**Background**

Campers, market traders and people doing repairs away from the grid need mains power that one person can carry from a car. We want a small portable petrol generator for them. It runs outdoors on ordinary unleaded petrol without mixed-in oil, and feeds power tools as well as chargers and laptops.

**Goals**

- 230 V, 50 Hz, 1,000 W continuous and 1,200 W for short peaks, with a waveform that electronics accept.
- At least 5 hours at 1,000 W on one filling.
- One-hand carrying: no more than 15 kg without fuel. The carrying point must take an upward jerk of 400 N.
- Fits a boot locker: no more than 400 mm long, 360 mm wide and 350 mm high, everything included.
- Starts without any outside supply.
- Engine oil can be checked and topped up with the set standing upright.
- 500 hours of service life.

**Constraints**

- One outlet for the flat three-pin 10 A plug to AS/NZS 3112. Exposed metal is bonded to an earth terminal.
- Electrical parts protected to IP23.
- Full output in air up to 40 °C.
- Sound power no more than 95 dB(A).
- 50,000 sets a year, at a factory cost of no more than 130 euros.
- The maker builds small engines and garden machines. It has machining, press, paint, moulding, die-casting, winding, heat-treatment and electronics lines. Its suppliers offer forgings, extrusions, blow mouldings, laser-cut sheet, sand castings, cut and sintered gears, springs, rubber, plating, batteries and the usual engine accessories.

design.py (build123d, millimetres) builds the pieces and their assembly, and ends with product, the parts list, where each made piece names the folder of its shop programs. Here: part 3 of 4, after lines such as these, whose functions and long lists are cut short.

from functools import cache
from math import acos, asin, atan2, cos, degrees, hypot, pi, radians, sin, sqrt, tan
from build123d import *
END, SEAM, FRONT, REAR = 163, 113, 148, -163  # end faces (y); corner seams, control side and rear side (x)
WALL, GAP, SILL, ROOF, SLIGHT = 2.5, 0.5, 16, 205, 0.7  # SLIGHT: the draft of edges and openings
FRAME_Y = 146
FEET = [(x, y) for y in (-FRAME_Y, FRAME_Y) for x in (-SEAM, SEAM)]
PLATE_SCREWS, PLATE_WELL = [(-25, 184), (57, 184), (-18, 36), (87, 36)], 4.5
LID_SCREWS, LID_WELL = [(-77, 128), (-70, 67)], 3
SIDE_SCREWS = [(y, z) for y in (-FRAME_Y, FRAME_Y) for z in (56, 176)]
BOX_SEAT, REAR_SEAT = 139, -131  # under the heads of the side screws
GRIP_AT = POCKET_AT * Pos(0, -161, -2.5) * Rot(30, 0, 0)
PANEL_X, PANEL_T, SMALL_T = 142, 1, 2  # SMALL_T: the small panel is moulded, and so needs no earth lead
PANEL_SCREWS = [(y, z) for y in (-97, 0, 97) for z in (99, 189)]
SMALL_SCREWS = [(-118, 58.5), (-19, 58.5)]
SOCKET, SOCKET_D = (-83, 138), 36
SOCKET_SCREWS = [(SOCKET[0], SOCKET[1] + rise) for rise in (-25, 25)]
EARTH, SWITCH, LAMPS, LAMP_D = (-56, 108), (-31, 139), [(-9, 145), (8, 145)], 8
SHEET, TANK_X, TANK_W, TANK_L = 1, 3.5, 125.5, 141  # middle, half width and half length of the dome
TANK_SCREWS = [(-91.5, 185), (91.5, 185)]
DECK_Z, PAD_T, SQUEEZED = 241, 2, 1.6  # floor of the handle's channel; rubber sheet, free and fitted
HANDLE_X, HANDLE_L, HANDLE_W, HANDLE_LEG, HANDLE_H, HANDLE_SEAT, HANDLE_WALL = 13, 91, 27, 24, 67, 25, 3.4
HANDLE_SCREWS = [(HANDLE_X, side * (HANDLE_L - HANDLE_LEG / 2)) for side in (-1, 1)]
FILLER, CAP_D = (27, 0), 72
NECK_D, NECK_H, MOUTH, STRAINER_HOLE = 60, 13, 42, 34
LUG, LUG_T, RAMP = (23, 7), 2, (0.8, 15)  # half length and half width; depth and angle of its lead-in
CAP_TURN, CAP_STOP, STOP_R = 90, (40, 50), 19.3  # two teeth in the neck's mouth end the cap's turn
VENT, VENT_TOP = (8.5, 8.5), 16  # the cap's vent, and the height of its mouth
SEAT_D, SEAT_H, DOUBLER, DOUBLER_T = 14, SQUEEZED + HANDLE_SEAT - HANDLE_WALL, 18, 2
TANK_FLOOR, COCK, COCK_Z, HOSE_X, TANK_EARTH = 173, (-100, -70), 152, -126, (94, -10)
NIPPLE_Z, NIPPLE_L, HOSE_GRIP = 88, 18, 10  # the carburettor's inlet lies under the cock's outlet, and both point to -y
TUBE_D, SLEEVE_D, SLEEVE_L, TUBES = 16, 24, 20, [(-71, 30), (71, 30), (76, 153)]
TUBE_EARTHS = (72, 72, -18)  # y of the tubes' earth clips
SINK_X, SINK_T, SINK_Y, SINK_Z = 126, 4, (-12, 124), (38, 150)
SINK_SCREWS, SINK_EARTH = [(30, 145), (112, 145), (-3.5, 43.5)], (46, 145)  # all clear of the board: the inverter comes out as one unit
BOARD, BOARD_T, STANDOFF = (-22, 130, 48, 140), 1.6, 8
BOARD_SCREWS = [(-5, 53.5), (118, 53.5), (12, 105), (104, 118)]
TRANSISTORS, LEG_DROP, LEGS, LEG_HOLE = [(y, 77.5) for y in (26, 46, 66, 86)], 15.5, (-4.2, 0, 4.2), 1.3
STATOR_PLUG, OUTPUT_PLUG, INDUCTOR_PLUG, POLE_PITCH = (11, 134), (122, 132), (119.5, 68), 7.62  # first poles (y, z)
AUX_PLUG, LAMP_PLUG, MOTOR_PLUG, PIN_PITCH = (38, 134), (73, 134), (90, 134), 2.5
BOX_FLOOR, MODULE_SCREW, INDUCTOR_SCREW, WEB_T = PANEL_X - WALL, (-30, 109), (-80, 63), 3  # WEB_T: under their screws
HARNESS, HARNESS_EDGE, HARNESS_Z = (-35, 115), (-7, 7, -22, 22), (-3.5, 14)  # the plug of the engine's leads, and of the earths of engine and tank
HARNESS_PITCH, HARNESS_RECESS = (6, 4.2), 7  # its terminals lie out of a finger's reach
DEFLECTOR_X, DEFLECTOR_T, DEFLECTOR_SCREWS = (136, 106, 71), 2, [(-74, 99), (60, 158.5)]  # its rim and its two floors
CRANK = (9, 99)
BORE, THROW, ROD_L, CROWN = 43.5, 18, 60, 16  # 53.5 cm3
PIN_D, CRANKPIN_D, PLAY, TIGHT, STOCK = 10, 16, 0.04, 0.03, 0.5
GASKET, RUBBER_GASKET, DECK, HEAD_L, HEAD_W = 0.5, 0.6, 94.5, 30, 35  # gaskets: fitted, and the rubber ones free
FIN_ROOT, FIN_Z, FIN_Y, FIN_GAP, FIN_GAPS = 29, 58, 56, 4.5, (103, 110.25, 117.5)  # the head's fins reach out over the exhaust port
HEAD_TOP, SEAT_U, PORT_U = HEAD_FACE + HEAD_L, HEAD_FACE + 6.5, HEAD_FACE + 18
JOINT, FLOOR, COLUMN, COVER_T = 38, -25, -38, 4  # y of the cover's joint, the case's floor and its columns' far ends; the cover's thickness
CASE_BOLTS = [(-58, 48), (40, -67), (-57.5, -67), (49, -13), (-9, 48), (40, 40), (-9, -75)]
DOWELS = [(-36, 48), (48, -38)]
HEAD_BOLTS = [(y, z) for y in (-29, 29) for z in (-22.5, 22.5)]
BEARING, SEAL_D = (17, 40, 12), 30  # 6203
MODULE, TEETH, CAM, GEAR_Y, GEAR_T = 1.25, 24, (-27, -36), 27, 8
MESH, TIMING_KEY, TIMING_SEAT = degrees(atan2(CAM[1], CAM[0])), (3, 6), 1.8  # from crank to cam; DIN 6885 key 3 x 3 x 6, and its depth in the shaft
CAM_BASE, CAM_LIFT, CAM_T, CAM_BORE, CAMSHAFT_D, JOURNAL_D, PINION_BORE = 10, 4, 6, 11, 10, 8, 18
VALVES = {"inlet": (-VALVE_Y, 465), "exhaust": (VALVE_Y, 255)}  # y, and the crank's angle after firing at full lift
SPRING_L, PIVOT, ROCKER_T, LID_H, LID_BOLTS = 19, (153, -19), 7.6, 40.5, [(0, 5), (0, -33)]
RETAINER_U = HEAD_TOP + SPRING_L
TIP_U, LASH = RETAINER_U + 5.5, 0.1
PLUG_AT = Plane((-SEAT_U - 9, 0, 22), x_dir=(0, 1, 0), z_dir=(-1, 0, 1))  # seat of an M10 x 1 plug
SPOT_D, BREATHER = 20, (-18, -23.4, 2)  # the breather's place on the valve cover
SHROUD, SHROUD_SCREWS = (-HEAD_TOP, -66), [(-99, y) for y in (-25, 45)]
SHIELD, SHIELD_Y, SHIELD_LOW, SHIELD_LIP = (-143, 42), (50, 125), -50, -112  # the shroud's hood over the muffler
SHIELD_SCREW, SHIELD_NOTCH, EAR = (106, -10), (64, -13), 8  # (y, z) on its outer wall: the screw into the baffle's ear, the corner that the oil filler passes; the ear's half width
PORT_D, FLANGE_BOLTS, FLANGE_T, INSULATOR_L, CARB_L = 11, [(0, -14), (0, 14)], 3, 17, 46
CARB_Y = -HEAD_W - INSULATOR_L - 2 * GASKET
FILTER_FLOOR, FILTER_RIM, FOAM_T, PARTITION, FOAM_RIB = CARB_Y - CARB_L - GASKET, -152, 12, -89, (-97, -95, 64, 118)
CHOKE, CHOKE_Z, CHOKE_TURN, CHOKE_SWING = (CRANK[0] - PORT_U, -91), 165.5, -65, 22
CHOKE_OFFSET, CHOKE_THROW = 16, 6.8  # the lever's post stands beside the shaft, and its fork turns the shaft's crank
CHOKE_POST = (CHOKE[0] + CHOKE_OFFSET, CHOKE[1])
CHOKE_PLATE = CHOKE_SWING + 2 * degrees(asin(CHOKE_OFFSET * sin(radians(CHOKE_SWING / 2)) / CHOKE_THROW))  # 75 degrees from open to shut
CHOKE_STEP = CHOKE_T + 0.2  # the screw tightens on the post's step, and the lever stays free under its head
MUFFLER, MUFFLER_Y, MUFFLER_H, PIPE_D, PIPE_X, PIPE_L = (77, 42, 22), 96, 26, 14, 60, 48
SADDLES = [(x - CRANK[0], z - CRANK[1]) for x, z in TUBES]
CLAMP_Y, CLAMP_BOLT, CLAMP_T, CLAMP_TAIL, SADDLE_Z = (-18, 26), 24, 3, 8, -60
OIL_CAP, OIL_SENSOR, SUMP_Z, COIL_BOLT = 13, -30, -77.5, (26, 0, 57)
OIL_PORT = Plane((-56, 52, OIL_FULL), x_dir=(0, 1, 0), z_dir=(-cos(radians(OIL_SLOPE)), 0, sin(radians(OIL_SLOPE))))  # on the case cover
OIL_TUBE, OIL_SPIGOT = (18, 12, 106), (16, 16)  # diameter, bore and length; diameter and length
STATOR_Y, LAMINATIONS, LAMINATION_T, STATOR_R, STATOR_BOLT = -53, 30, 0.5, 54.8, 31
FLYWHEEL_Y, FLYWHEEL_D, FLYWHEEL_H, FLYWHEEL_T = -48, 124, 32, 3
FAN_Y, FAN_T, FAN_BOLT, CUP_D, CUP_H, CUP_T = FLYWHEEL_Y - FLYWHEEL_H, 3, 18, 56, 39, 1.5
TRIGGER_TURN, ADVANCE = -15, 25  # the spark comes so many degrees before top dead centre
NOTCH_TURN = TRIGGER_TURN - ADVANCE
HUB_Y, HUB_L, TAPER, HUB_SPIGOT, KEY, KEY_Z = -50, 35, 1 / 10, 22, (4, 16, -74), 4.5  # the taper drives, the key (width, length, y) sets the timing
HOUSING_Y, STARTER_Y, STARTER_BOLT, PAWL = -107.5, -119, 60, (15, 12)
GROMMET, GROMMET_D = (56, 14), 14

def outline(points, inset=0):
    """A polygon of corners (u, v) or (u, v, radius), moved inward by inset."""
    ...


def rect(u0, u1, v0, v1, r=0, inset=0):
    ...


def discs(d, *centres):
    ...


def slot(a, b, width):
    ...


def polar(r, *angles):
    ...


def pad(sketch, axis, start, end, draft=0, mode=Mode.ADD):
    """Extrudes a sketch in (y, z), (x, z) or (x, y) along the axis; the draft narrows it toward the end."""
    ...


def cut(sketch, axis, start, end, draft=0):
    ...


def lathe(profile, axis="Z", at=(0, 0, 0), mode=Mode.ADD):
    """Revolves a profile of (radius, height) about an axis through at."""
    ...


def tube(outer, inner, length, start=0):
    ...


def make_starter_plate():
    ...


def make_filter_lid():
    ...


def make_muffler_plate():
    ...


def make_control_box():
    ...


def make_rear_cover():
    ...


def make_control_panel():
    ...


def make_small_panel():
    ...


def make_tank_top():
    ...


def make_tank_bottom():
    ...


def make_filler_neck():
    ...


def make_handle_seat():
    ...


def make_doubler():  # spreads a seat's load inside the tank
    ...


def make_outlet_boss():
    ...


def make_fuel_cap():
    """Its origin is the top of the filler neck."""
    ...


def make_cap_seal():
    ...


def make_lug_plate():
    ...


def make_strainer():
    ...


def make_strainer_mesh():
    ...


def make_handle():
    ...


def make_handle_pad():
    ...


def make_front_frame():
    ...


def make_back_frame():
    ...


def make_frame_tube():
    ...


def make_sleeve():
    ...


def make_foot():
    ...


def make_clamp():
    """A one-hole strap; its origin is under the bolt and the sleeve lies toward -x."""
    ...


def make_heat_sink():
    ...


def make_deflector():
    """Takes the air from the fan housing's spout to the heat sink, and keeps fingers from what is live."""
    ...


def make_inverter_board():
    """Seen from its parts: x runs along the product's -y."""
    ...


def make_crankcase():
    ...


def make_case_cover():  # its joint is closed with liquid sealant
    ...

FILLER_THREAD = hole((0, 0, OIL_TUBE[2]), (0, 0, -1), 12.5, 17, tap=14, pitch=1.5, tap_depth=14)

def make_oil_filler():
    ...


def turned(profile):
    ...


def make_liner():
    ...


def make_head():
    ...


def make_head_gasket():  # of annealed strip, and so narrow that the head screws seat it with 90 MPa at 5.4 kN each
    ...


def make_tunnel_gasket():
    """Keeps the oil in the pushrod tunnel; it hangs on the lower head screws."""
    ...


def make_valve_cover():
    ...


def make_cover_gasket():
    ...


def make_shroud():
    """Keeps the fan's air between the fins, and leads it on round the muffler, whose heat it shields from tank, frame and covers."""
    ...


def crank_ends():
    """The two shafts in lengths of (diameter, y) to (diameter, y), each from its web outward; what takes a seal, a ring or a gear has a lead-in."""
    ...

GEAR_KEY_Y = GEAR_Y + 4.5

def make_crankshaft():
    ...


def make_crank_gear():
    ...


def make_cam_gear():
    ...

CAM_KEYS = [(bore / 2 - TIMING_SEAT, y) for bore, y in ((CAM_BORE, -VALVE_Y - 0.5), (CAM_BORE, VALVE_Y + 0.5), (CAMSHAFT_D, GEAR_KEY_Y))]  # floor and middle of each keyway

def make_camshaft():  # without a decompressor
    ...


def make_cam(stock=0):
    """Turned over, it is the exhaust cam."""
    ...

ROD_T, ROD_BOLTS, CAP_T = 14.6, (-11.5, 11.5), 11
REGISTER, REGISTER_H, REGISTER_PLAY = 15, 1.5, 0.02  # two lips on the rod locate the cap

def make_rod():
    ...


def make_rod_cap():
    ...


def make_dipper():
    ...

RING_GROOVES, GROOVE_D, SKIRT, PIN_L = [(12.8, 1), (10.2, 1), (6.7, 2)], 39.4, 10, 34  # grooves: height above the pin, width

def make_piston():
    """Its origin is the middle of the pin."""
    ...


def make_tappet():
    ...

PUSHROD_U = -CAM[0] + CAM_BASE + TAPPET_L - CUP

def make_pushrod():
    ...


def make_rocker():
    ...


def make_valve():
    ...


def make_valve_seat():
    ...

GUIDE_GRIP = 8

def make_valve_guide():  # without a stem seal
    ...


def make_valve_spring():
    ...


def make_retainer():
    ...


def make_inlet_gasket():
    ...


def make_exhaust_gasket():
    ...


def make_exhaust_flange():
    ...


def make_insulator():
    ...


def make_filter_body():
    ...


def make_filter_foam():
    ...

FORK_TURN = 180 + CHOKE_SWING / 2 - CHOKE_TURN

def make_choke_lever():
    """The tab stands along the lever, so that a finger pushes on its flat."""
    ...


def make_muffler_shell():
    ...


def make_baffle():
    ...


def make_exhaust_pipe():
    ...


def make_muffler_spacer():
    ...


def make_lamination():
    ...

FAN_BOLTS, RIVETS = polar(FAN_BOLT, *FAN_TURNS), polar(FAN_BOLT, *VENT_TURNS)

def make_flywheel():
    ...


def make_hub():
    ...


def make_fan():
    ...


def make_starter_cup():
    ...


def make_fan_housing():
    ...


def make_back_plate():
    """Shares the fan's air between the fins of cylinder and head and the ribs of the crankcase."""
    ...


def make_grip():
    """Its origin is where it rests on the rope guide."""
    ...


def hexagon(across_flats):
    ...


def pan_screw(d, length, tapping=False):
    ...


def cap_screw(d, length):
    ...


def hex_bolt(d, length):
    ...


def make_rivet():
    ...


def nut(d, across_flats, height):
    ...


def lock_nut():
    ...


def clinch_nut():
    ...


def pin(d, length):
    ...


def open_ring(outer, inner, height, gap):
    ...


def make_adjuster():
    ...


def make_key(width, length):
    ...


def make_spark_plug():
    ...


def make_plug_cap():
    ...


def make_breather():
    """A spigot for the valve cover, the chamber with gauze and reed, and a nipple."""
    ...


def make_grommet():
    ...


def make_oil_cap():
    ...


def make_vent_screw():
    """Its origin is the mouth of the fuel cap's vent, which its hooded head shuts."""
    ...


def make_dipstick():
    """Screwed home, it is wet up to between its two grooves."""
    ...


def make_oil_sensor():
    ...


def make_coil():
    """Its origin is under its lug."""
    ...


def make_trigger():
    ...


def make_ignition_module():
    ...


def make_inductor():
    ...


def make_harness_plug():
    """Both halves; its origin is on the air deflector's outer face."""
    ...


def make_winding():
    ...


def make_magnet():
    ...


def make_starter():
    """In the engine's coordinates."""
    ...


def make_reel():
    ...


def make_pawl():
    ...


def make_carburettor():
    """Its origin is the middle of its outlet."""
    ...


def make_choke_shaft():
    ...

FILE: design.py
def make_cock():
    """Its origin lies on the axes of its inlet and its plug."""
    boss, outlet = TANK_FLOOR - 8 - COCK_Z, HOSE_X - COCK[0]
    with BuildPart() as p:
        lathe([(0, -8), (8, -8), (8, 7), (5, 7), (5, boss + 8), (0, boss + 8)])
        pad(hexagon(16), "Z", boss - 5, boss)  # its lock nut holds it at any angle
        pad(discs(15), "X", 0, -36)
        pad(discs(5, (outlet, 0)), "Y", 0, -NIPPLE_L)
        cut(discs(4), "Z", -2, boss + 8)
        cut(discs(4), "X", 0, -20)
        cut(discs(10), "X", -20, -36)
        cut(discs(3, (outlet, 0)), "Y", 0, -NIPPLE_L)
    return p.part


def make_cock_lever():
    outlet = HOSE_X - COCK[0]
    with BuildPart() as p:
        pad(discs(9.96), "X", -20, -50)
        pad(slot((0, 0), (0, -16), 6) + discs(12), "X", -49, -55)
        cut(discs(4), "X", -20, outlet - 2)
        cut(discs(3, (outlet, 0)), "Y", 0, -6)
    return p.part


def make_fuel_hose():
    """One falling half turn, at a radius of four diameters, that gives with the engine."""
    tip, r = COCK[1] - NIPPLE_L, (COCK_Z - NIPPLE_Z) / 2
    with BuildPart() as p:
        with BuildLine(Plane.YZ.offset(HOSE_X)) as way:
            Line((tip + HOSE_GRIP, COCK_Z), (tip, COCK_Z))
            ThreePointArc((tip, COCK_Z), (tip - r, COCK_Z - r), (tip, NIPPLE_Z))
            Line((tip, NIPPLE_Z), (tip + HOSE_GRIP, NIPPLE_Z))
        with BuildSketch(Plane.XZ.offset(-tip - HOSE_GRIP)), Locations((HOSE_X, COCK_Z)):
            Circle(4)
            Circle(2.3, mode=Mode.SUBTRACT)
        sweep(path=way.wire())
    return p.part


def make_socket():
    """Three flat pins to GB 1002 and AS/NZS 3112, 10 A; its origin is on the panel's back."""
    with BuildPart() as p:
        pad(discs(SOCKET_D), "Z", -20, 3.5)
        pad(slot((0, -25), (0, 25), 11) - discs(4, (0, -25), (0, 25)), "Z", -6, 0)
        for turn, r, lean in ((0, 10.3, 0), (120, 7.9, 90), (240, 7.9, 90)):
            cut(Rot(0, 0, turn) * Pos(0, r) * Rot(0, 0, lean) * rect(-1.2, 1.2, -4, 4), "Z", 3.5, -15)
        cut(discs(5), "Z", 3.5, 2.5)
    return p.part


def make_switch():
    with BuildPart() as p:
        pad(rect(-7.5, 7.5, -10.5, 10.5), "Z", 0, 2)
        pad(rect(-6.45, 6.45, -9.55, 9.55), "Z", 0, -11)
        pad(rect(-7, 7, -3, 3), "Z", -PANEL_T, -4)  # clips
        pad(rect(-2.4, 2.4, -4, -3) + rect(-2.4, 2.4, 3, 4), "Z", -11, -17)
        cut(rect(-5.1, 5.1, -8.2, 8.2), "Z", 2, -6)
    return p.part


def make_switch_rocker():
    with BuildPart() as p:
        pad(outline([(-7.2, -2), (7.2, -2), (7.5, 2.5), (0, 3.2), (-7, 5.5)]), "X", -5, 5)
    return p.part


def make_lamp():
    r = LAMP_D / 2 - 0.05
    return turned([(0, -12), (r, -12), (r, -4), (r + 0.35, -PANEL_T), (r, -PANEL_T), (r, 0), (4.8, 0), (4.8, 1), (2.5, 1.2), (2, 3), (0, 3.8)])


def make_weld_stud():
    """ISO 13918 PT M4 x 8."""
    return turned([(0, 0), (2.75, 0), (2.75, -1), (2, -1), (2, -9), (0, -9)])

def make_transistor():
    """TO-220F on its back, with its legs bent up to the board."""
    with BuildPart() as p:
        pad(rect(-5, 5, -12.5, 3.3) - discs(3.2), "Z", 0, 2.6)
        pad(rect(-5, 5, -12.5, -3.4), "Z", 2.6, 4.6)
        for x in LEGS:
            pad(outline([(-12.5, 2.3), (-LEG_DROP - 0.3, 2.3), (-LEG_DROP - 0.3, STANDOFF + 2.6), (0.3 - LEG_DROP, STANDOFF + 2.6), (0.3 - LEG_DROP, 2.9), (-12.5, 2.9)]), "X", x - 0.45, x + 0.45)
    return p.part


# ---------------------------------------------------------------- assembly
ENGINE = Pos(CRANK[0], 0, CRANK[1])


def near(y, x=0, z=0):
    """A place whose z points to the starter's end."""
    return Plane((x, y, z), x_dir=(1, 0, 0), z_dir=(0, -1, 0)).location


def far(y, x=0, z=0):
    return Plane((x, y, z), x_dir=(-1, 0, 0), z_dir=(0, 1, 0)).location


def right(x, y=0, z=0):
    return Plane((x, y, z), x_dir=(0, 1, 0), z_dir=(1, 0, 0)).location


def left(x, y=0, z=0):
    return Plane((x, y, z), x_dir=(0, -1, 0), z_dir=(-1, 0, 0)).location


def point(x, y, z):
    """A point of the engine, in the product."""
    return [x + CRANK[0], y, z + CRANK[1]]


def copies(name, last, first=1):
    return [f"{name}-{k}" for k in range(first, last + 1)]


def put(names, way=None, travel=60, **more):
    """A step of the order; way: where it comes from, such as "+y"."""
    step = {"put": [names] if isinstance(names, str) else names, **more}
    return step | {"from": [int(way[0] + "1") * (way[1] == a) for a in "xyz"], "travel": travel} if way else step


def group(name, *steps):
    return {"group": name, "steps": list(steps)}


def threaded(d, pitch, start, end, male=True):
    return [{"male": male, "d": d, "pitch": pitch, "from": [0, 0, start], "to": [0, 0, end]}]


if __name__ == "__main__":
    ys = [y for y, _ in VALVES.values()]

    piston_at = ENGINE * left(-THROW - ROD_L) * Rot(0, 0, 90)
    rod_at, cam_at, port_at = ENGINE * Pos(-THROW, 0, 0), ENGINE * Pos(CAM[0], 0, CAM[1]), ENGINE * Pos(-PORT_U, 0, 0)
    muffler_at, cap_at, choke_at = port_at * Pos(PIPE_X, 0, 0), Pos(*FILLER, DECK_Z + NECK_H), Pos(*CHOKE_POST, CHOKE_Z) * Rot(0, 0, CHOKE_TURN)
    choke_shaft_at = Pos(*CHOKE, CHOKE_Z) * Rot(0, 0, 180 + CHOKE_PLATE / 2)
    clamps = [ENGINE * Pos(x + side * CLAMP_BOLT, y, SADDLE_Z) * Rot(0, 0, 90 - 90 * side) for (x, _), side in zip(SADDLES, (-1, 1)) for y in CLAMP_Y]
    trigger_at = ENGINE * near(COLUMN, *CASE_BOLTS[3]) * Rot(0, 0, TRIGGER_TURN)
    panel_face, sink_face, stack = PANEL_X + PANEL_T, SINK_X - SINK_T, LAMINATIONS * LAMINATION_T
    bearings = [ENGINE * near(FLOOR), ENGINE * far(JOINT)]
    lamination, magnet, housing_screw, timing_key = make_lamination(), make_magnet(), pan_screw(4.8, 16, True), make_key(*TIMING_KEY)

    assembly = Compound(children=[
        Location() * make_starter_plate(),  # Starter plate-1
        Location() * make_filter_lid(),  # Filter lid-1
        Location() * make_muffler_plate(),  # Muffler plate-1
        Location() * make_control_box(),  # Control box-1
        Location() * make_rear_cover(),  # Rear cover-1
        *[end(side * (END - PLATE_WELL), x, z) * housing_screw for end, side in ((near, -1), (far, 1)) for x, z in PLATE_SCREWS],  # Plate screw
        *[face(x, y, z) * housing_screw for face, x in ((right, BOX_SEAT), (left, REAR_SEAT)) for y, z in SIDE_SCREWS],  # Side screw
        *[near(LID_WELL - END, x, z) * pan_screw(4.2, 19, True) for x, z in LID_SCREWS],  # Lid screw
        right(PANEL_X) * make_control_panel(),  # Control panel-1
        right(PANEL_X) * make_small_panel(),  # Small panel-1
        *[right(PANEL_X + t, y, z) * pan_screw(4.2, 9.5, True) for t, screws in ((PANEL_T, PANEL_SCREWS), (SMALL_T, SMALL_SCREWS)) for y, z in screws],  # Panel screw
        right(PANEL_X, *SOCKET) * make_socket(),  # Socket-1
        *[right(panel_face, y, z) * pan_screw(4, 8) for y, z in SOCKET_SCREWS],  # Socket screw
        right(panel_face, *SWITCH) * make_switch(),  # Switch-1
        right(panel_face, *SWITCH) * make_switch_rocker(),  # Switch rocker-1
        right(panel_face, *LAMPS[0]) * make_lamp(),  # Oil lamp-1
        right(panel_face, *LAMPS[1]) * make_lamp(),  # Output lamp-1
        left(PANEL_X, *EARTH) * pan_screw(5, 16),  # Earth stud-1
        right(panel_face, *EARTH) * tube(10, 5.3, 0.5),  # Earth lock washer-1
        *[right(panel_face + 0.5 + 4.7 * k, *EARTH) * nut(5, 8, 4.7) for k in range(2)],  # Earth nut
        Pos(SINK_X, 0, 0) * make_heat_sink(),  # Heat sink-1
        *[left(sink_face, y, z) * pan_screw(4.2, 16, True) for y, z in SINK_SCREWS],  # Sink screw
        left(sink_face, *SINK_EARTH) * tube(9, 4.3, 0.5),  # Sink lock washer-1
        left(sink_face - 0.5, *SINK_EARTH) * pan_screw(4, 6),  # Sink earth screw-1
        *[left(sink_face, y, z) * make_transistor() for y, z in TRANSISTORS],  # Transistor
        *[left(sink_face - 2.6, y, z) * pan_screw(3, 8) for y, z in TRANSISTORS],  # Transistor screw
        *[left(sink_face, y, z) * tube(6, 3.2, STANDOFF) for y, z in BOARD_SCREWS],  # Board spacer
        left(sink_face - STANDOFF) * make_inverter_board(),  # Inverter board-1
        *[left(sink_face - STANDOFF - BOARD_T, y, z) * pan_screw(3, 14) for y, z in BOARD_SCREWS],  # Board screw
        left(BOX_FLOOR, *MODULE_SCREW) * make_ignition_module(),  # Ignition module-1
        left(SINK_X - WEB_T, *MODULE_SCREW) * pan_screw(4.2, 13, True),  # Module screw-1
        left(BOX_FLOOR, *INDUCTOR_SCREW) * make_inductor(),  # Output inductor-1
        left(SINK_X - WEB_T, *INDUCTOR_SCREW) * pan_screw(4.2, 16, True),  # Inductor screw-1
        Location() * make_deflector(),  # Air deflector-1
        left(DEFLECTOR_X[1], *HARNESS) * make_harness_plug(),  # Harness plug-1
        *[left(SINK_X - DEFLECTOR_T, y, z) * pan_screw(4.2, 13, True) for y, z in DEFLECTOR_SCREWS],  # Deflector screw

        Location() * make_tank_top(),  # Tank top-1
        Location() * make_tank_bottom(),  # Tank bottom-1
        Pos(*FILLER, DECK_Z) * make_filler_neck(),  # Filler neck-1
        *[Pos(*at, DECK_Z) * make_handle_seat() for at in HANDLE_SCREWS],  # Handle seat
        *[Pos(*at, DECK_Z - SHEET - DOUBLER_T) * make_doubler() for at in HANDLE_SCREWS],  # Doubler
        Pos(*COCK, TANK_FLOOR) * make_outlet_boss(),  # Outlet boss-1
        Pos(*TANK_EARTH, TANK_FLOOR) * make_weld_stud(),  # Tank earth stud-1
        Pos(*TANK_EARTH, TANK_FLOOR - 1.5) * tube(9, 4.3, 0.5),  # Tank lock washer-1
        Pos(*TANK_EARTH, TANK_FLOOR - 4.7) * nut(4, 7, 3.2),  # Tank earth nut-1
        *[end(side * END, x, z) * housing_screw for end, side in ((near, -1), (far, 1)) for x, z in TANK_SCREWS],  # Tank screw
        *[Pos(*at, DECK_Z) * make_handle_pad() for at in HANDLE_SCREWS],  # Handle pad
        Pos(HANDLE_X, 0, DECK_Z + SQUEEZED) * make_handle(),  # Handle-1
        *[Pos(*at, DECK_Z + SQUEEZED + HANDLE_SEAT) * pan_screw(6, 12) for at in HANDLE_SCREWS],  # Handle screw
        Pos(*FILLER, DECK_Z) * make_strainer(),  # Strainer-1
        Pos(*FILLER, DECK_Z) * make_strainer_mesh(),  # Strainer mesh-1
        cap_at * make_fuel_cap(),  # Fuel cap-1
        cap_at * make_cap_seal(),  # Cap seal-1
        cap_at * Pos(0, 0, -SHEET) * Rot(0, 0, 90) * make_lug_plate(),  # Lug plate-1
        cap_at * Pos(0, 0, -SHEET - LUG_T) * Rot(180, 0, 0) * pan_screw(4.8, 13, True),  # Lug screw-1
        cap_at * Pos(*VENT, VENT_TOP) * make_vent_screw(),  # Vent screw-1
        Pos(*COCK, COCK_Z) * make_cock(),  # Fuel cock-1
        Pos(*COCK, COCK_Z) * make_cock_lever(),  # Cock lever-1
        Location() * make_fuel_hose(),  # Fuel hose-1
        *[near(COCK[1] - NIPPLE_L + HOSE_GRIP - 2, HOSE_X, z) * tube(9, 7.8, 5) for z in (COCK_Z, NIPPLE_Z)],  # Hose clip

        Pos(0, -FRAME_Y, 0) * make_front_frame(),  # Front frame-1
        Pos(0, FRAME_Y, 0) * make_back_frame(),  # Back frame-1
        *[near(0, x, z) * make_frame_tube() for x, z in TUBES],  # Frame tube
        *[near(y, x, z) * make_sleeve() for x, z in TUBES[:2] for y in CLAMP_Y],  # Sleeve
        near(COLUMN - SLEEVE_L / 2, *TUBES[2]) * make_sleeve(),  # Sleeve-5
        *[near(y, x, z) * tube(TUBE_D + 2, TUBE_D, 8, -4) for (x, z), y in zip(TUBES, TUBE_EARTHS)],  # Earth clip
        *[at * make_clamp() for at in clamps],  # Clamp
        *[at * Pos(0, 0, -CLAMP_T) * Rot(180, 0, 0) * cap_screw(5, 10) for at in clamps],  # Clamp screw
        *[Pos(*at) * make_foot() for at in FEET],  # Foot

        ENGINE * make_crankcase(),  # Crankcase-1
        ENGINE * left(-DECK) * make_liner(),  # Liner-1
        ENGINE * make_case_cover(),  # Case cover-1
        *[ENGINE * near(JOINT + COVER_T, x, z) * pin(4, 10) for x, z in DOWELS],  # Dowel
        *[ENGINE * far(JOINT + COVER_T, x, z) * cap_screw(5, 16) for x, z in CASE_BOLTS[:3] + CASE_BOLTS[4:]],  # Case screw
        *[at * tube(BEARING[1], 24.9, BEARING[2]) for at in bearings],  # Outer ring
        *[at * tube(24.4, BEARING[0], BEARING[2]) for at in bearings],  # Inner ring
        ENGINE * near(-38.5) * tube(SEAL_D + 0.25, BEARING[0], 6),  # Shaft seal-1
        ENGINE * Pos(OIL_CAP, 0, SUMP_Z) * make_oil_cap(),  # Oil cap-1
        ENGINE * Pos(OIL_SENSOR, 0, SUMP_Z) * make_oil_sensor(),  # Oil sensor-1
        ENGINE * OIL_PORT.location * make_oil_filler(),  # Oil filler-1
        ENGINE * OIL_PORT.location * Pos(0, 0, OIL_TUBE[2]) * Rot(180, 0, 0) * make_dipstick(),  # Dipstick-1
        ENGINE * make_crankshaft(),  # Crankshaft-1
        ENGINE * Pos(0, GEAR_KEY_Y, PINION_BORE / 2 - TIMING_SEAT) * timing_key,  # Timing key-1
        ENGINE * Pos(0, GEAR_Y, 0) * make_crank_gear(),  # Crank gear-1
        rod_at * make_rod(),  # Rod-1
        rod_at * make_rod_cap(),  # Rod cap-1
        rod_at * right(CAP_T) * make_dipper(),  # Dipper-1
        *[rod_at * right(CAP_T + SHEET, 0, z) * hex_bolt(4, 20) for z in ROD_BOLTS],  # Rod screw
        piston_at * make_piston(),  # Piston-1
        piston_at * near(0) * tube(PIN_D - 0.02, 6, PIN_L, -PIN_L / 2),  # Piston pin-1
        *[piston_at * end(side * (PIN_L / 2 + 0.15)) * open_ring(PIN_D + 1, PIN_D - 1, 0.9, 3) for end, side in ((near, -1), (far, 1))],  # Circlip
        *[piston_at * Pos(0, 0, z + 0.02) * Rot(0, 0, 120 * k) * open_ring(BORE - 0.02, 40, 0.96, 0.3) for k, (z, _) in enumerate(RING_GROOVES[:2])],  # Piston ring
        piston_at * Pos(0, 0, RING_GROOVES[2][0] + 0.02) * Rot(0, 0, 240) * open_ring(BORE - 0.02, 40, 1.96, 0.3),  # Oil ring-1
        cam_at * far(0) * make_camshaft(),  # Camshaft-1
        *[cam_at * Pos(floor, y, 0) * Rot(0, 90, 0) * timing_key for floor, y in CAM_KEYS],  # Timing key
        cam_at * Pos(0, GEAR_Y, 0) * make_cam_gear(),  # Cam gear-1
        *[cam_at * Pos(0, y, 0) * Rot(over, 0, 0) * Rot(0, VALVES["inlet"][1] / 2, 0) * make_cam() for y, over in zip(ys, (0, 180))],  # Cam
        *[cam_at * left(-CAM_BASE, y) * make_tappet() for y in ys],  # Tappet
        *[ENGINE * left(-PUSHROD_U, y, CAM[1]) * make_pushrod() for y in ys],  # Pushrod
        ENGINE * left(-DECK) * make_head_gasket(),  # Head gasket-1
        ENGINE * left(-DECK) * make_tunnel_gasket(),  # Tunnel gasket-1
        ENGINE * make_head(),  # Head-1
        *[ENGINE * left(-HEAD_TOP, y, z) * cap_screw(6, 55) for y, z in HEAD_BOLTS],  # Head screw
        *[ENGINE * left(-SEAT_U, y) * make_valve_seat() for y in ys],  # Valve seat
        *[ENGINE * left(GUIDE_GRIP - HEAD_TOP, y) * make_valve_guide() for y in ys],  # Valve guide
        *[ENGINE * left(-SEAT_U, y) * make_valve() for y in ys],  # Valve
        *[ENGINE * left(-HEAD_TOP, y) * make_valve_spring() for y in ys],  # Valve spring
        *[ENGINE * left(-RETAINER_U, y) * make_retainer() for y in ys],  # Retainer
        *[ENGINE * left(-RETAINER_U - 2, y) * Rot(0, 0, 180) * open_ring(7, 3.2, 0.6, 2.7) for y in ys],  # Valve clip
        ENGINE * far(-20, -PIVOT[0], PIVOT[1]) * pin(6, 40),  # Rocker shaft-1
        *[ENGINE * Pos(-PIVOT[0], y, PIVOT[1]) * make_rocker() for y in ys],  # Rocker
        *[ENGINE * left(-TIP_U - LASH - 12, y) * make_adjuster() for y in ys],  # Adjuster
        *[ENGINE * left(-PIVOT[0] - 5, y) * nut(4, 7, 2.2) for y in ys],  # Adjuster nut
        ENGINE * left(-HEAD_TOP) * make_cover_gasket(),  # Cover gasket-1
        ENGINE * Pos(-HEAD_TOP - GASKET, 0, 0) * make_valve_cover(),  # Valve cover-1
        *[ENGINE * left(-HEAD_TOP - GASKET - LID_H, y, z) * cap_screw(5, 50) for y, z in LID_BOLTS],  # Cover screw
        ENGINE * near(BREATHER[1], BREATHER[0] - HEAD_TOP - GASKET, BREATHER[2]) * make_breather(),  # Breather valve-1
        ENGINE * make_shroud(),  # Shroud-1
        *[ENGINE * Pos(x, y, FIN_Z + SHEET) * pan_screw(4, 8) for x, y in SHROUD_SCREWS],  # Shroud screw
        ENGINE * left(SHIELD[0], *SHIELD_SCREW) * pan_screw(4, 8),  # Shroud screw-3
        ENGINE * right(SHIELD[0] + 2 * SHEET, *SHIELD_SCREW) * clinch_nut(),  # Shroud nut-1
        ENGINE * PLUG_AT.location * make_spark_plug(),  # Spark plug-1
        ENGINE * PLUG_AT.location * make_plug_cap(),  # Plug cap-1

        ENGINE * Pos(COIL_BOLT) * make_coil(),  # Ignition coil-1
        ENGINE * Pos(COIL_BOLT) * Pos(0, 0, 3) * cap_screw(5, 10),  # Coil screw-1

        *[port_at * near(y) * make_inlet_gasket() for y in (-HEAD_W, CARB_Y + GASKET, CARB_Y - CARB_L)],  # Inlet gasket
        port_at * near(-HEAD_W - GASKET) * make_insulator(),  # Insulator-1
        port_at * Pos(0, CARB_Y, 0) * make_carburettor(),  # Carburettor-1
        choke_shaft_at * make_choke_shaft(),  # Choke shaft-1
        choke_at * make_choke_lever(),  # Choke lever-1
        choke_at * Pos(0, 0, CHOKE_STEP) * pan_screw(4, 8),  # Choke screw-1
        Location() * make_filter_body(),  # Filter body-1
        *[port_at * near(FILTER_FLOOR - WALL, x, z) * tube(10, 5.3, 1) for x, z in FLANGE_BOLTS],  # Carburettor washer
        *[port_at * near(FILTER_FLOOR - WALL - 1, x, z) * cap_screw(5, 80) for x, z in FLANGE_BOLTS],  # Carburettor screw
        near(FILTER_RIM + FOAM_T) * make_filter_foam(),  # Filter foam-1
        port_at * far(HEAD_W) * make_exhaust_gasket(),  # Exhaust gasket-1
        port_at * far(HEAD_W + GASKET) * make_exhaust_flange(),  # Exhaust flange-1
        *[port_at * far(HEAD_W + GASKET + FLANGE_T, x, z) * hex_bolt(5, 16) for x, z in FLANGE_BOLTS],  # Exhaust screw
        *[port_at * far(y, x) * make_exhaust_pipe() for x, y in ((0, HEAD_W + 2), (2 * PIPE_X, END + 3 - PIPE_L))],  # Exhaust pipe

        *[muffler_at * end(MUFFLER_Y + side * SHEET / 2) * make_muffler_shell() for end, side in ((near, -1), (far, 1))],  # Muffler shell
        muffler_at * near(MUFFLER_Y) * make_baffle(),  # Baffle-1
        ENGINE * far(JOINT + COVER_T, *CASE_BOLTS[3]) * make_muffler_spacer(),  # Muffler spacer-1
        ENGINE * far(MUFFLER_Y + SHEET / 2, *CASE_BOLTS[3]) * cap_screw(5, 70),  # Muffler screw-1

        ENGINE * near(COLUMN + SHEET) * make_back_plate(),  # Back plate-1
        ENGINE * near(COLUMN + SHEET, *GROMMET) * make_grommet(),  # Grommet-1
        *[ENGINE * near(STATOR_Y - LAMINATION_T * k) * lamination for k in range(LAMINATIONS)],  # Lamination
        ENGINE * near(STATOR_Y) * make_winding(),  # Winding-1
        *[ENGINE * near(STATOR_Y - stack, x, z) * cap_screw(5, 25) for x, z in polar(STATOR_BOLT, 90, 210, 330)],  # Stator screw
        trigger_at * make_trigger(),  # Trigger-1
        trigger_at * Pos(0, 0, 4) * pan_screw(5, 16),  # Trigger screw-1
        ENGINE * Pos(0, KEY[2], KEY_Z) * make_key(*KEY[:2]),  # Key-1
        ENGINE * near(HUB_Y) * make_hub(),  # Hub-1
        ENGINE * near(FLYWHEEL_Y) * Rot(0, 0, NOTCH_TURN) * make_flywheel(),  # Flywheel-1
        *[ENGINE * near(FAN_Y, x, z) * make_rivet() for x, z in RIVETS],  # Rivet
        *[ENGINE * near(STATOR_Y) * Rot(0, 0, turn) * magnet for turn in range(0, 360, 30)],  # Magnet
        ENGINE * near(FAN_Y) * make_fan(),  # Fan-1
        ENGINE * far(FAN_Y - FAN_T - CUP_H) * make_starter_cup(),  # Starter cup-1
        *[ENGINE * near(FAN_Y - FAN_T - CUP_T, x, z) * cap_screw(5, 16) for x, z in FAN_BOLTS],  # Fan screw
        ENGINE * near(HUB_Y - HUB_L) * tube(20, 10.5, 2),  # Flywheel washer-1
        ENGINE * near(HUB_Y - HUB_L - 2) * lock_nut(),  # Flywheel nut-1
        ENGINE * make_fan_housing(),  # Fan housing-1
        *[ENGINE * near(COLUMN - 4, x, z) * cap_screw(5, 16) for x, z in CASE_BOLTS[:3]],  # Fan housing screw
        ENGINE * make_starter(),  # Starter-1
        ENGINE * make_reel(),  # Starter reel-1
        ENGINE * make_pawl(),  # Starter pawl-1
        *[ENGINE * near(STARTER_Y - 3, x, z) * housing_screw for x, z in polar(STARTER_BOLT, 30, 150, 270)],  # Starter screw
        GRIP_AT * make_grip(),  # Starter grip-1
    ])

    made = {  # material, finish: pieces
        ("PP", "light grey plastic"): ["Starter plate", "Filter lid", "Control box", "Rear cover", "Small panel"],
        ("PA6-GF30 V0", "black plastic"): ["Air deflector"],
        ("PA6-GF30", "light grey plastic"): ["Muffler plate", "Handle", "Fuel cap", "Starter grip"],
        ("PA6-GF30", "black plastic"): ["Front frame", "Back frame", "Fan", "Fan housing", "Filter body"],
        ("PA6", "white plastic"): ["Strainer"],
        ("bakelite", "black plastic"): ["Insulator"],
        ("rubber NR", "dark grey rubber"): ["Foot"],
        ("silicone", "black rubber"): ["Sleeve"],
        ("rubber NBR", "black rubber"): ["Cap seal", "Handle pad"],
        ("rubber FKM", "black rubber"): ["Cover gasket", "Tunnel gasket", "Inlet gasket"],
        ("foam", "dark grey foam"): ["Filter foam"],
        ("copper", "copper"): ["Head gasket", "Exhaust gasket"],
        ("steel DC01", "#e6e6e6 paint"): ["Tank top", "Tank bottom", "Filler neck", "Doubler", "Control panel"],  # the tank is painted outside only
        ("mild steel S235", "#e6e6e6 paint"): ["Handle seat", "Outlet boss"],
        ("steel DC01", "zinc steel"): ["Choke lever", "Flywheel", "Starter cup"],
        ("galvanised steel DX51D", "zinc steel"): ["Shroud", "Back plate"],
        ("structural steel S355", "zinc steel"): ["Clamp"],
        ("stainless spring steel 301", "stainless steel"): ["Lug plate"],
        ("mild steel S235", "zinc steel"): ["Frame tube", "Muffler spacer"],
        ("steel DC01", "black paint"): ["Muffler shell", "Baffle"],  # the muffler's paint is a silicone paint for 600 C
        ("mild steel S235", "black paint"): ["Exhaust flange", "Exhaust pipe"],
        ("steel DC01", "steel"): ["Dipper"],
        ("electrical steel M400-50A", "steel"): ["Lamination"],
        ("aluminium A380", "aluminium"): ["Crankcase", "Case cover", "Valve cover", "Rod", "Rod cap"],
        ("aluminium A356", "aluminium"): ["Head", "Piston"],
        ("aluminium 6063-T6", "aluminium"): ["Heat sink"],
        ("aluminium 6061-T6", "aluminium"): ["Oil filler"],
        ("cast iron", "cast iron"): ["Liner", "Valve seat"],
        ("phosphor bronze", "bronze"): ["Valve guide"],
        ("steel C45", "steel"): ["Crankshaft", "Camshaft"],
        ("stainless steel 420", "stainless steel"): ["Valve"],
        ("case-hardening steel 16MnCr5", "steel"): ["Tappet", "Pushrod"],
        ("sintered steel", "steel"): ["Crank gear", "Cam gear", "Cam", "Rocker", "Retainer", "Hub"],
        ("spring steel", "steel"): ["Valve spring"],
        ("FR4", "green"): ["Inverter board"],
    }
    standard = {  # screws on the engine go in with thread locker, and earth leads end in ring terminals
        "TAPPING 4.8x16": ["Plate screw", "Side screw", "Tank screw", "Starter screw"], "TAPPING 4.8x13": ["Lug screw"], "TAPPING 4.2x19": ["Lid screw"],
        "TAPPING 4.2x16": ["Sink screw", "Inductor screw"], "TAPPING 4.2x13": ["Module screw", "Deflector screw"], "TAPPING 4.2x9.5": ["Panel screw"],
        "ISO7045 M3x8": ["Transistor screw"], "ISO7045 M3x14": ["Board screw"], "ISO7045 M4x6": ["Sink earth screw"], "ISO7045 M4x8": ["Socket screw", "Shroud screw", "Choke screw"],
        "ISO7045 M5x16": ["Trigger screw", "Earth stud"], "ISO7045 M6x12": ["Handle screw"], "ISO4762 M5x10": ["Clamp screw", "Coil screw"],
        "ISO4017 M4x20": ["Rod screw"], "ISO4017 M5x16": ["Exhaust screw"], "RIVET 4x11.5": ["Rivet"],
        "ISO4762 M5x16": ["Case screw", "Fan screw", "Fan housing screw"], "ISO4762 M5x25": ["Stator screw"], "ISO4762 M5x50": ["Cover screw"], "ISO4762 M5x70": ["Muffler screw"],
        "ISO4762 M5x80": ["Carburettor screw"], "ISO4762 M6x55": ["Head screw"], "ISO4026 M4x12": ["Adjuster"], "ISO4035 M4": ["Adjuster nut"],
        "ISO4032 M4": ["Tank earth nut"], "ISO4032 M5": ["Earth nut"], "ISO7040 M10": ["Flywheel nut"], "DIN137 M4": ["Sink lock washer", "Tank lock washer"], "DIN137 M5": ["Earth lock washer"],
        "ISO7089 M5": ["Carburettor washer"], "ISO7089 M10": ["Flywheel washer"], "ISO2338 4x10": ["Dowel"], "ISO2338 6x40": ["Rocker shaft"],
        "DIN6799 3.2": ["Valve clip"], "CLINCH M4": ["Shroud nut"], "BEARING 6203": ["Outer ring", "Inner ring"],
    }
    starter, carburettor = "recoil starter with rope and rewind spring", "float carburettor 11 mm with choke, and 12 V throttle stepper with reinforced insulation"
    cock, switch = "quarter-turn fuel cock M10 x 1.25 with lock nut and sealing washer", "rocker switch 250 V 6 A"
    carb_post = lambda rise: [CHOKE_OFFSET, CHOKE[1] - CARB_Y, CHOKE_Z - CRANK[1] + rise]
    units = {  # name as bought, material, finish, grams, more
        "Socket": ("panel socket 250 V 10 A with earth", "PBT-GF30 V0", "light grey plastic", 35,
                   {"threads": [{"male": False, "d": 4, "pitch": 0.7, "from": [0, y, 0], "to": [0, y, -6]} for y in (-25, 25)]}),
        "Switch": (switch, "PA6", "dark grey plastic", 4, {}),
        "Switch rocker": (switch, "PA6", "dark grey plastic", 1, {}),
        "Oil lamp": ("snap-in panel LED 8 mm red 20 mA", "PC", "red plastic", 1, {}),
        "Output lamp": ("snap-in panel LED 8 mm green 20 mA, class II insulated", "PC", "green plastic", 1, {}),
        "Transistor": ("IGBT TO-220F 600 V 15 A with diode", "bakelite", "black plastic", 2, {}),
        "Board spacer": ("nylon spacer 6 x 3.2 x 8", "PA6", "white plastic", 0.2, {}),
        "Output inductor": ("potted toroidal inductor 1.5 mH 5 A rms, 9 A peak, 54 x 28", "PBT-GF30", "black plastic", 210, {}),
        "Harness plug": ("panel-mount connector pair, 20 poles, 600 V 9 A", "PA6 V0", "white plastic", 17, {}),
        "Grommet": ("cable grommet 10 for a 14 mm hole", "silicone", "black rubber", 1, {}),
        "Breather valve": ("crankcase breather with reed valve and gauze oil separator", "stainless steel 304", "stainless steel", 12, {}),
        "Tank earth stud": ("weld stud ISO 13918 PT M4 x 8", "mild steel S235", "copper", 1, {"threads": threaded(4, 0.7, -1, -9)}),
        "Ignition module": ("capacitor discharge ignition module with low-oil cut-out", "PA6-GF30", "black plastic", 55, {}),
        "Ignition coil": ("ignition coil with lead", "PBT-GF30", "black plastic", 80, {}),
        "Trigger": ("ignition pulse pickup", "PBT-GF30", "black plastic", 8, {}),
        "Spark plug": ("spark plug M10 x 1, reach 12.7, gap 0.65", "steel C45", "zinc steel", 28, {"threads": threaded(10, 1, 0, -12.7)}),
        "Plug cap": ("spark plug cap with air seal", "silicone", "black rubber", 12, {}),
        "Oil cap": ("oil drain plug M14 x 1.5 with O-ring", "PA6-GF30", "yellow plastic", 5, {"threads": threaded(14, 1.5, 0, 10)}),
        "Dipstick": ("oil filler cap M14 x 1.5 with O-ring and 130 mm dipstick", "aluminium 6061-T6", "aluminium", 16, {"threads": threaded(14, 1.5, 0, 10)}),
        "Oil sensor": ("oil level switch M14 x 1.5 with seal, one lead, earthed through its metal body", "zinc", "zinc", 30, {"threads": threaded(14, 1.5, 0, 10)}),
        "Shaft seal": ("FKM lip seal 17 x 30 x 6", "rubber FKM", "black rubber", 5, {}),
        "Piston pin": ("hardened piston pin 10 x 34", "case-hardening steel 16MnCr5", "steel", 13, {}),
        "Circlip": ("wire circlip for a 10 mm bore", "spring steel", "steel", 0.2, {"flexible": True}),
        "Piston ring": ("piston ring 43.5 x 1", "spring steel", "steel", 2, {"flexible": True}),
        "Oil ring": ("oil control ring 43.5 x 2", "spring steel", "steel", 3, {"flexible": True}),
        "Key": ("parallel key DIN 6885 4 x 4 x 16", "steel C45", "steel", 2, {}),
        "Timing key": ("parallel key DIN 6885 3 x 3 x 6", "steel C45", "steel", 0.4, {}),
        "Magnet": ("neodymium arc magnet N35H 3.5 x 15 x 20", "sintered steel", "nickel", 8, {}),
        "Winding": ("enamelled copper wire over slot insulation: three phases 270 V 1.2 kW (80 turns of 0.56 on each of 15 teeth, in star), auxiliary and ignition windings",
                    "copper", "copper", 210, {}),
        "Starter": (starter, "PA6-GF30", "black plastic", 150, {}),
        "Starter reel": (starter, "PA6", "white plastic", 90, {}),
        "Starter pawl": (starter, "acetal (POM)", "white plastic", 2, {}),
        "Carburettor": (carburettor, "aluminium A380", "aluminium", 230,
                        {"threads": [{"male": False, "d": 4, "pitch": 0.7, "from": carb_post(CHOKE_STEP), "to": carb_post(-8.4)}]}),
        "Choke shaft": (carburettor, "brass C360", "brass", 10, {}),
        "Fuel cock": (cock, "zinc", "zinc", 45, {"threads": threaded(10, 1.25, 7, 21)}),
        "Cock lever": (cock, "acetal (POM)", "black plastic", 5, {}),
        "Fuel hose": ("fuel hose 4.5 x 8", "rubber NBR", "black rubber", 4, {}),
        "Hose clip": ("spring hose clip 8", "spring steel", "zinc steel", 0.6, {"flexible": True}),
        "Earth clip": ("earth clip for a 16 mm tube, with terminal screw", "stainless steel 304", "stainless steel", 3.4, {}),
        "Vent screw": ("vent thumb screw M5 x 12 with hooded head and O-ring", "acetal (POM)", "black plastic", 1.5, {"threads": threaded(5, 0.8, 0, -12)}),
        "Strainer mesh": ("nylon filter mesh 0.2", "PA6", "white plastic", 0.5, {"flexible": True}),
    }
    pieces = {name: {"folder": name.lower().replace(" ", "_"), "material": material, "finish": finish} for (material, finish), names in made.items() for name in names}
    pieces |= {name: {"bought": size} for size, names in standard.items() for name in names}
    pieces |= {name: {"bought": bought, "material": material, "finish": finish, "grams": grams, **more} for name, (bought, material, finish, grams, more) in units.items()}
    pieces["Crankshaft"]["threads"] = [{"male": True, "d": 10, "pitch": 1.5, "from": [0, crank_ends()[0][-1][1], 0], "to": [0, crank_ends()[0][-1][3], 0]}]
    pieces["Oil filler"]["threads"] = threaded(14, 1.5, OIL_TUBE[2], OIL_TUBE[2] - FILLER_THREAD["tap_depth"], male=False)

    trains = {name: k for k, name in enumerate(VALVES, 1)}
    pull = list(Plane(GRIP_AT).z_dir)
    board_x, ground = sink_face - STANDOFF - BOARD_T, tuple(point(*COIL_BOLT[:2], COIL_BOLT[2] + 8))

    def pole(y, z):
        return (board_x - 28, y, z), (board_x - 18, y, z), (board_x, y, z)

    def lead(angle):
        (x, z), = polar(39, angle)
        return tuple(point(x, STATOR_Y + 4, z))

    def way(k, x):
        """In line with a pole of the harness plug; the earths, 12 and 13, lie above the rest."""
        column, row = divmod(k, 6) if k < 12 else (k - 12, -1)
        return x, HARNESS[0] + HARNESS_PITCH[0] * (0.5 - column), HARNESS[1] + HARNESS_PITCH[1] * (2.5 - row)

    def plugged(k):
        """From the engine into the harness plug."""
        return [way(k, DEFLECTOR_X[1] - HARNESS_Z[1] + depth) for depth in (-6, 0, HARNESS_RECESS)]

    def inward(z):
        """Between the board's edge and the air deflector."""
        return (110.6, -26.5, z), (110.2, -23, z), (109.2, -19.5, z), (103, -16, z)

    def onward(k):
        """From the harness plug to the board."""
        return way(k, DEFLECTOR_X[1] - HARNESS_Z[0]), way(k, 112), *inward(way(k, 0)[2])

    def grommet(k):
        (x, z), = polar(3, 45 * k)
        return [tuple(point(GROMMET[0] + x, y, GROMMET[1] + z)) for y in (-42.5, COLUMN, -33)]

    def module(k):
        return BOX_FLOOR - 18.5, MODULE_SCREW[0] - 12, MODULE_SCREW[1] + 14 - 4 * k

    def wire(d, colour, *points):
        ways = [Vector(b) - Vector(a) for a, b in zip(points[:1] + points, points[1:] + points[-1:])]
        return {"d": d, "finish": f"{colour} rubber", "through": [["frame", list(at), list(way.normalized())] for at, way in zip(points, ways)]}

    product = {
        "name": "Portable inverter generator",
        "yearly": 50000,
        "pieces": pieces,
        "bodies": {
            "frame": ["Front frame-1"],
            "crank": ["Crankshaft-1", "Timing key-1", "Crank gear-1", *copies("Inner ring", 2), "Key-1", "Hub-1", "Flywheel-1", *copies("Rivet", 3), *copies("Magnet", 12),
                      "Fan-1", "Starter cup-1", *copies("Fan screw", 3), "Flywheel washer-1", "Flywheel nut-1"],
            "rod": ["Rod-1", "Rod cap-1", "Dipper-1", *copies("Rod screw", 2)],
            "piston": ["Piston-1", "Piston pin-1", *copies("Circlip", 2), *copies("Piston ring", 2), "Oil ring-1"],
            "camshaft": ["Camshaft-1", *copies("Timing key", 4, 2), "Cam gear-1", *copies("Cam", 2)],
            **{f"{name} {part[0].lower()}": [f"{piece}-{k}" for piece in part] for name, k in trains.items()
               for part in (["Tappet"], ["Pushrod"], ["Rocker", "Adjuster", "Adjuster nut"], ["Valve", "Retainer", "Valve clip"])},
            "grip": ["Starter grip-1"], "reel": ["Starter reel-1"], "pawl": ["Starter pawl-1"],
            "choke": ["Choke lever-1"], "choke plate": ["Choke shaft-1"], "cock": ["Cock lever-1"], "switch": ["Switch rocker-1"],
            "cap": ["Fuel cap-1", "Cap seal-1", "Lug plate-1", "Lug screw-1", "Vent screw-1"],
        },
        "joins": [
            *([name, "Tank top-1", "weld"] for name in ("Tank bottom-1", "Filler neck-1", *copies("Handle seat", 2), *copies("Doubler", 2))),  # seam and projection welds
            ["Outlet boss-1", "Tank bottom-1", "weld"], ["Tank earth stud-1", "Tank bottom-1", "weld"], ["Strainer-1", "Tank top-1", "rests"],
            ["Strainer mesh-1", "Strainer-1", "weld"],  # the mesh is melted into the frame as that is moulded
            *(["Fuel hose-1", name, "clamp"] for name in ("Fuel cock-1", "Carburettor-1", *copies("Hose clip", 2))),
            *([tube_copy, frame, "press"] for tube_copy in copies("Frame tube", 3) for frame in ("Front frame-1", "Back frame-1")),  # they are held by being shut in between the frames
            *([f"Sleeve-{k}", f"Frame tube-{(k + 1) // 2}", "press"] for k in range(1, 6)), ["Sleeve-5", "Fan housing-1", "press"],
            *([f"Earth clip-{k}", f"Frame tube-{k}", "clamp"] for k in range(1, 4)),
            *([f"Foot-{k}", "Front frame-1" if k < 3 else "Back frame-1", "press"] for k in range(1, 5)),
            *([name, "Crankcase-1", "press"] for name in ("Liner-1", "Outer ring-1", "Shaft seal-1", *copies("Dowel", 2))), ["Outer ring-2", "Case cover-1", "press"],
            ["Oil filler-1", "Case cover-1", "press"], ["Shroud nut-1", "Baffle-1", "press"],
            *([name, "Crankshaft-1", "press"] for name in ("Crank gear-1", *copies("Inner ring", 2))),
            *([name, "Camshaft-1", "press"] for name in ("Cam gear-1", *copies("Cam", 2))),
            *([name, "Piston-1", "snap"] for name in (*copies("Circlip", 2), *copies("Piston ring", 2), "Oil ring-1")),
            *([name, "Head-1", "press"] for name in (*copies("Valve seat", 2), *copies("Valve guide", 2), "Rocker shaft-1")),
            *([f"Valve clip-{k}", f"Valve-{k}", "snap"] for k in (1, 2)), ["Plug cap-1", "Spark plug-1", "press"], ["Breather valve-1", "Valve cover-1", "press"],
            *([f"Muffler shell-{k}", name, "weld"] for k in (1, 2) for name in ("Baffle-1", f"Exhaust pipe-{k}")), ["Exhaust flange-1", "Exhaust pipe-1", "weld"],
            *([name, "Flywheel-1", "glue"] for name in copies("Magnet", 12)), ["Winding-1", "Lamination-1", "tie"],
            ["Switch-1", "Control panel-1", "snap"], ["Oil lamp-1", "Control panel-1", "snap"], ["Output lamp-1", "Control panel-1", "snap"],
            ["Harness plug-1", "Air deflector-1", "snap"], ["Grommet-1", "Back plate-1", "snap"],
            *([name, "Inverter board-1", "solder"] for name in copies("Transistor", 4)),
        ],
        "tolerances": {
            **{name: {"features": [{"at": [x, JOINT + depth, z], "size": "H7", "position": 0.02} for x, z in DOWELS]} for name, depth in (("Crankcase", -2), ("Case cover", 2))},
            **{name: {"features": [{"at": [REGISTER_H / 2, 0, side * (REGISTER - play / 2)], "place": 0.012} for side in (-1, 1)]} for name, play in (("Rod", 0), ("Rod cap", REGISTER_PLAY))},
        },

        "joints": [
            {"name": "crank", "type": "hinge", "on": "frame", "moves": "crank", "at": point(0, 0, 0), "axis": [0, 1, 0]},
            {"name": "rod", "type": "hinge", "on": "crank", "moves": "rod", "at": point(-THROW, 0, 0), "axis": [0, 1, 0]},
            {"name": "piston", "type": "slide", "on": "frame", "moves": "piston", "at": point(-THROW - ROD_L, 0, 0), "axis": [1, 0, 0], "range": [0, 2 * THROW]},
            {"name": "camshaft", "type": "hinge", "on": "frame", "moves": "camshaft", "at": point(CAM[0], 0, CAM[1]), "axis": [0, 1, 0]},
            *({"name": f"{name} {part}", "type": kind, "on": "frame", "moves": f"{name} {part}", "at": point(-u, y, z), "axis": axis, "range": [0, most]}
              for name, (y, _) in VALVES.items() for part, kind, u, z, axis, most in (
                  ("tappet", "slide", 68, CAM[1], [-1, 0, 0], CAM_LIFT), ("pushrod", "slide", PORT_U, CAM[1], [-1, 0, 0], CAM_LIFT),
                  ("rocker", "hinge", *PIVOT, [0, 1, 0], 15), ("valve", "slide", HEAD_TOP, 0, [1, 0, 0], 5.3))),
            {"name": "pull", "type": "slide", "on": "frame", "moves": "grip", "at": list(GRIP_AT.position), "axis": pull, "range": [0, 900],
             "comes_out": True},  # the grip stays on its rope, whose end stops it
            {"name": "reel", "type": "hinge", "on": "frame", "moves": "reel", "at": point(0, -135, 0), "axis": [0, 1, 0]},
            {"name": "pawl", "type": "hinge", "on": "reel", "moves": "pawl", "at": point(PAWL[0], -115, PAWL[1]), "axis": [0, -1, 0],
             "range": [0, 25]},
            {"name": "choke", "type": "hinge", "on": "frame", "moves": "choke", "at": list(choke_at.position), "axis": [0, 0, -1], "range": [0, CHOKE_SWING]},
            {"name": "choke plate", "type": "hinge", "on": "frame", "moves": "choke plate", "at": list(choke_shaft_at.position), "axis": [0, 0, -1], "range": [0, CHOKE_PLATE],
             "holds_by": ["Choke shaft-1", "Carburettor-1"]},  # the choke plate, its detent and the throttle are inside the carburettor
            {"name": "cock", "type": "hinge", "on": "frame", "moves": "cock", "at": [HOSE_X, COCK[1], COCK_Z], "axis": [-1, 0, 0], "range": [0, 90],
             "holds_by": ["Cock lever-1", "Fuel cock-1"]},
            {"name": "switch", "type": "hinge", "on": "frame", "moves": "switch", "at": [panel_face + 1, *SWITCH], "axis": [0, 1, 0], "range": [0, 14],
             "holds_by": ["Switch rocker-1", "Switch-1"]},
            {"name": "cap", "type": "hinge", "on": "frame", "moves": "cap", "at": list(cap_at.position), "axis": [0, 0, 1], "range": [0, CAP_TURN],
             "holds_by": ["Cap seal-1", "Filler neck-1"]},
        ],
        "stops": [{"joint": "pull", "at": 0, "between": ["Starter grip-1", "Starter-1"]},
                  *({"joint": "cap", "at": at, "between": ["Fuel cap-1", "Filler neck-1"]} for at in (0, CAP_TURN))],
        "loops": [{"between": ["rod", "piston"], "at": point(-THROW - ROD_L, 0, 0), "axis": [0, 1, 0]},
                  {"between": ["choke", "choke plate"], "type": "slot", "at": list((choke_shaft_at * Pos(CHOKE_THROW, 0, 0)).position), "axis": [0, 0, 1],
                   "along": [*polar(1, FORK_TURN + CHOKE_TURN)[0], 0]}],
        "couples": [{"follows": "camshaft", "drive": "crank", "ratio": -0.5, "between": ["Cam gear-1", "Crank gear-1"]},
                    {"follows": "reel", "drive": "pull", "ratio": 1.6, "cable": True}],
        "followers": [{"joint": f"{name} {part}", "between": [f"{follower}-{k}", f"{driver}-{k}"], "toward": -1} for name, k in trains.items()
                      for part, follower, driver in (("tappet", "Tappet", "Cam"), ("pushrod", "Pushrod", "Tappet"), ("rocker", "Rocker", "Pushrod"), ("valve", "Valve", "Adjuster"))],
        "springs": [{"copy": f"Valve spring-{trains[name]}", "from": ["frame", point(-HEAD_TOP, y, 0)], "to": [f"{name} valve", point(-RETAINER_U, y, 0)]}
                    for name, (y, _) in VALVES.items()],
        "cables": [  # rope and wires; the wires end in plugs at the board and are potted into coil, pickup and oil sensor
            {"d": 3.5, "finish": "white fabric", "through": [["reel", point(-34, -135.5, 3), pull], ["frame", list((GRIP_AT * Pos(0, 0, -8)).position), pull],
                                                             ["grip", list((GRIP_AT * Pos(0, 0, 5)).position), pull]]},
            *(wire(2.4, "white", lead(8 + 8 * k), (55, -45, 106 + 4 * k), *grommet(2 * k), (74, -30, 116 + 3 * k), *plugged(3 - k)) for k in range(3)),
            *(wire(2.4, "white", *onward(3 - k), (88, -8, 116 + 6 * k), *pole(STATOR_PLUG[0], STATOR_PLUG[1] - POLE_PITCH * (2 - k))) for k in range(3)),

            *(wire(1.5, "yellow", lead(32 + 6 * k), (53, -45, 120 + 2 * k), *grommet(1 + 2 * k), (74, -29, 110 - 4 * k), *plugged(4 + k)) for k in range(2)),
            *(wire(1.5, "yellow", *onward(4 + k), (84, -6, 108 - 3 * k), (79, 20, 120 - 3 * k), *pole(AUX_PLUG[0] - PIN_PITCH * k, AUX_PLUG[1])) for k in range(2)),
            wire(3.5, "black", (-94, -61, 126), (-90, -58.5, 140), (-90, -57.5, 160), (-89, -48, 165.5), (-84, -34, 165), (-50, -31, 163), (30, -31, 158), (58, -31, 146), (74, -31, 133), *plugged(0)),  # five cores
            wire(3.5, "black", *onward(0), (82, -8, 128), (76.5, 20, 126), (78, 70, 126), *pole(MOTOR_PLUG[0] - 2 * PIN_PITCH, MOTOR_PLUG[1])),
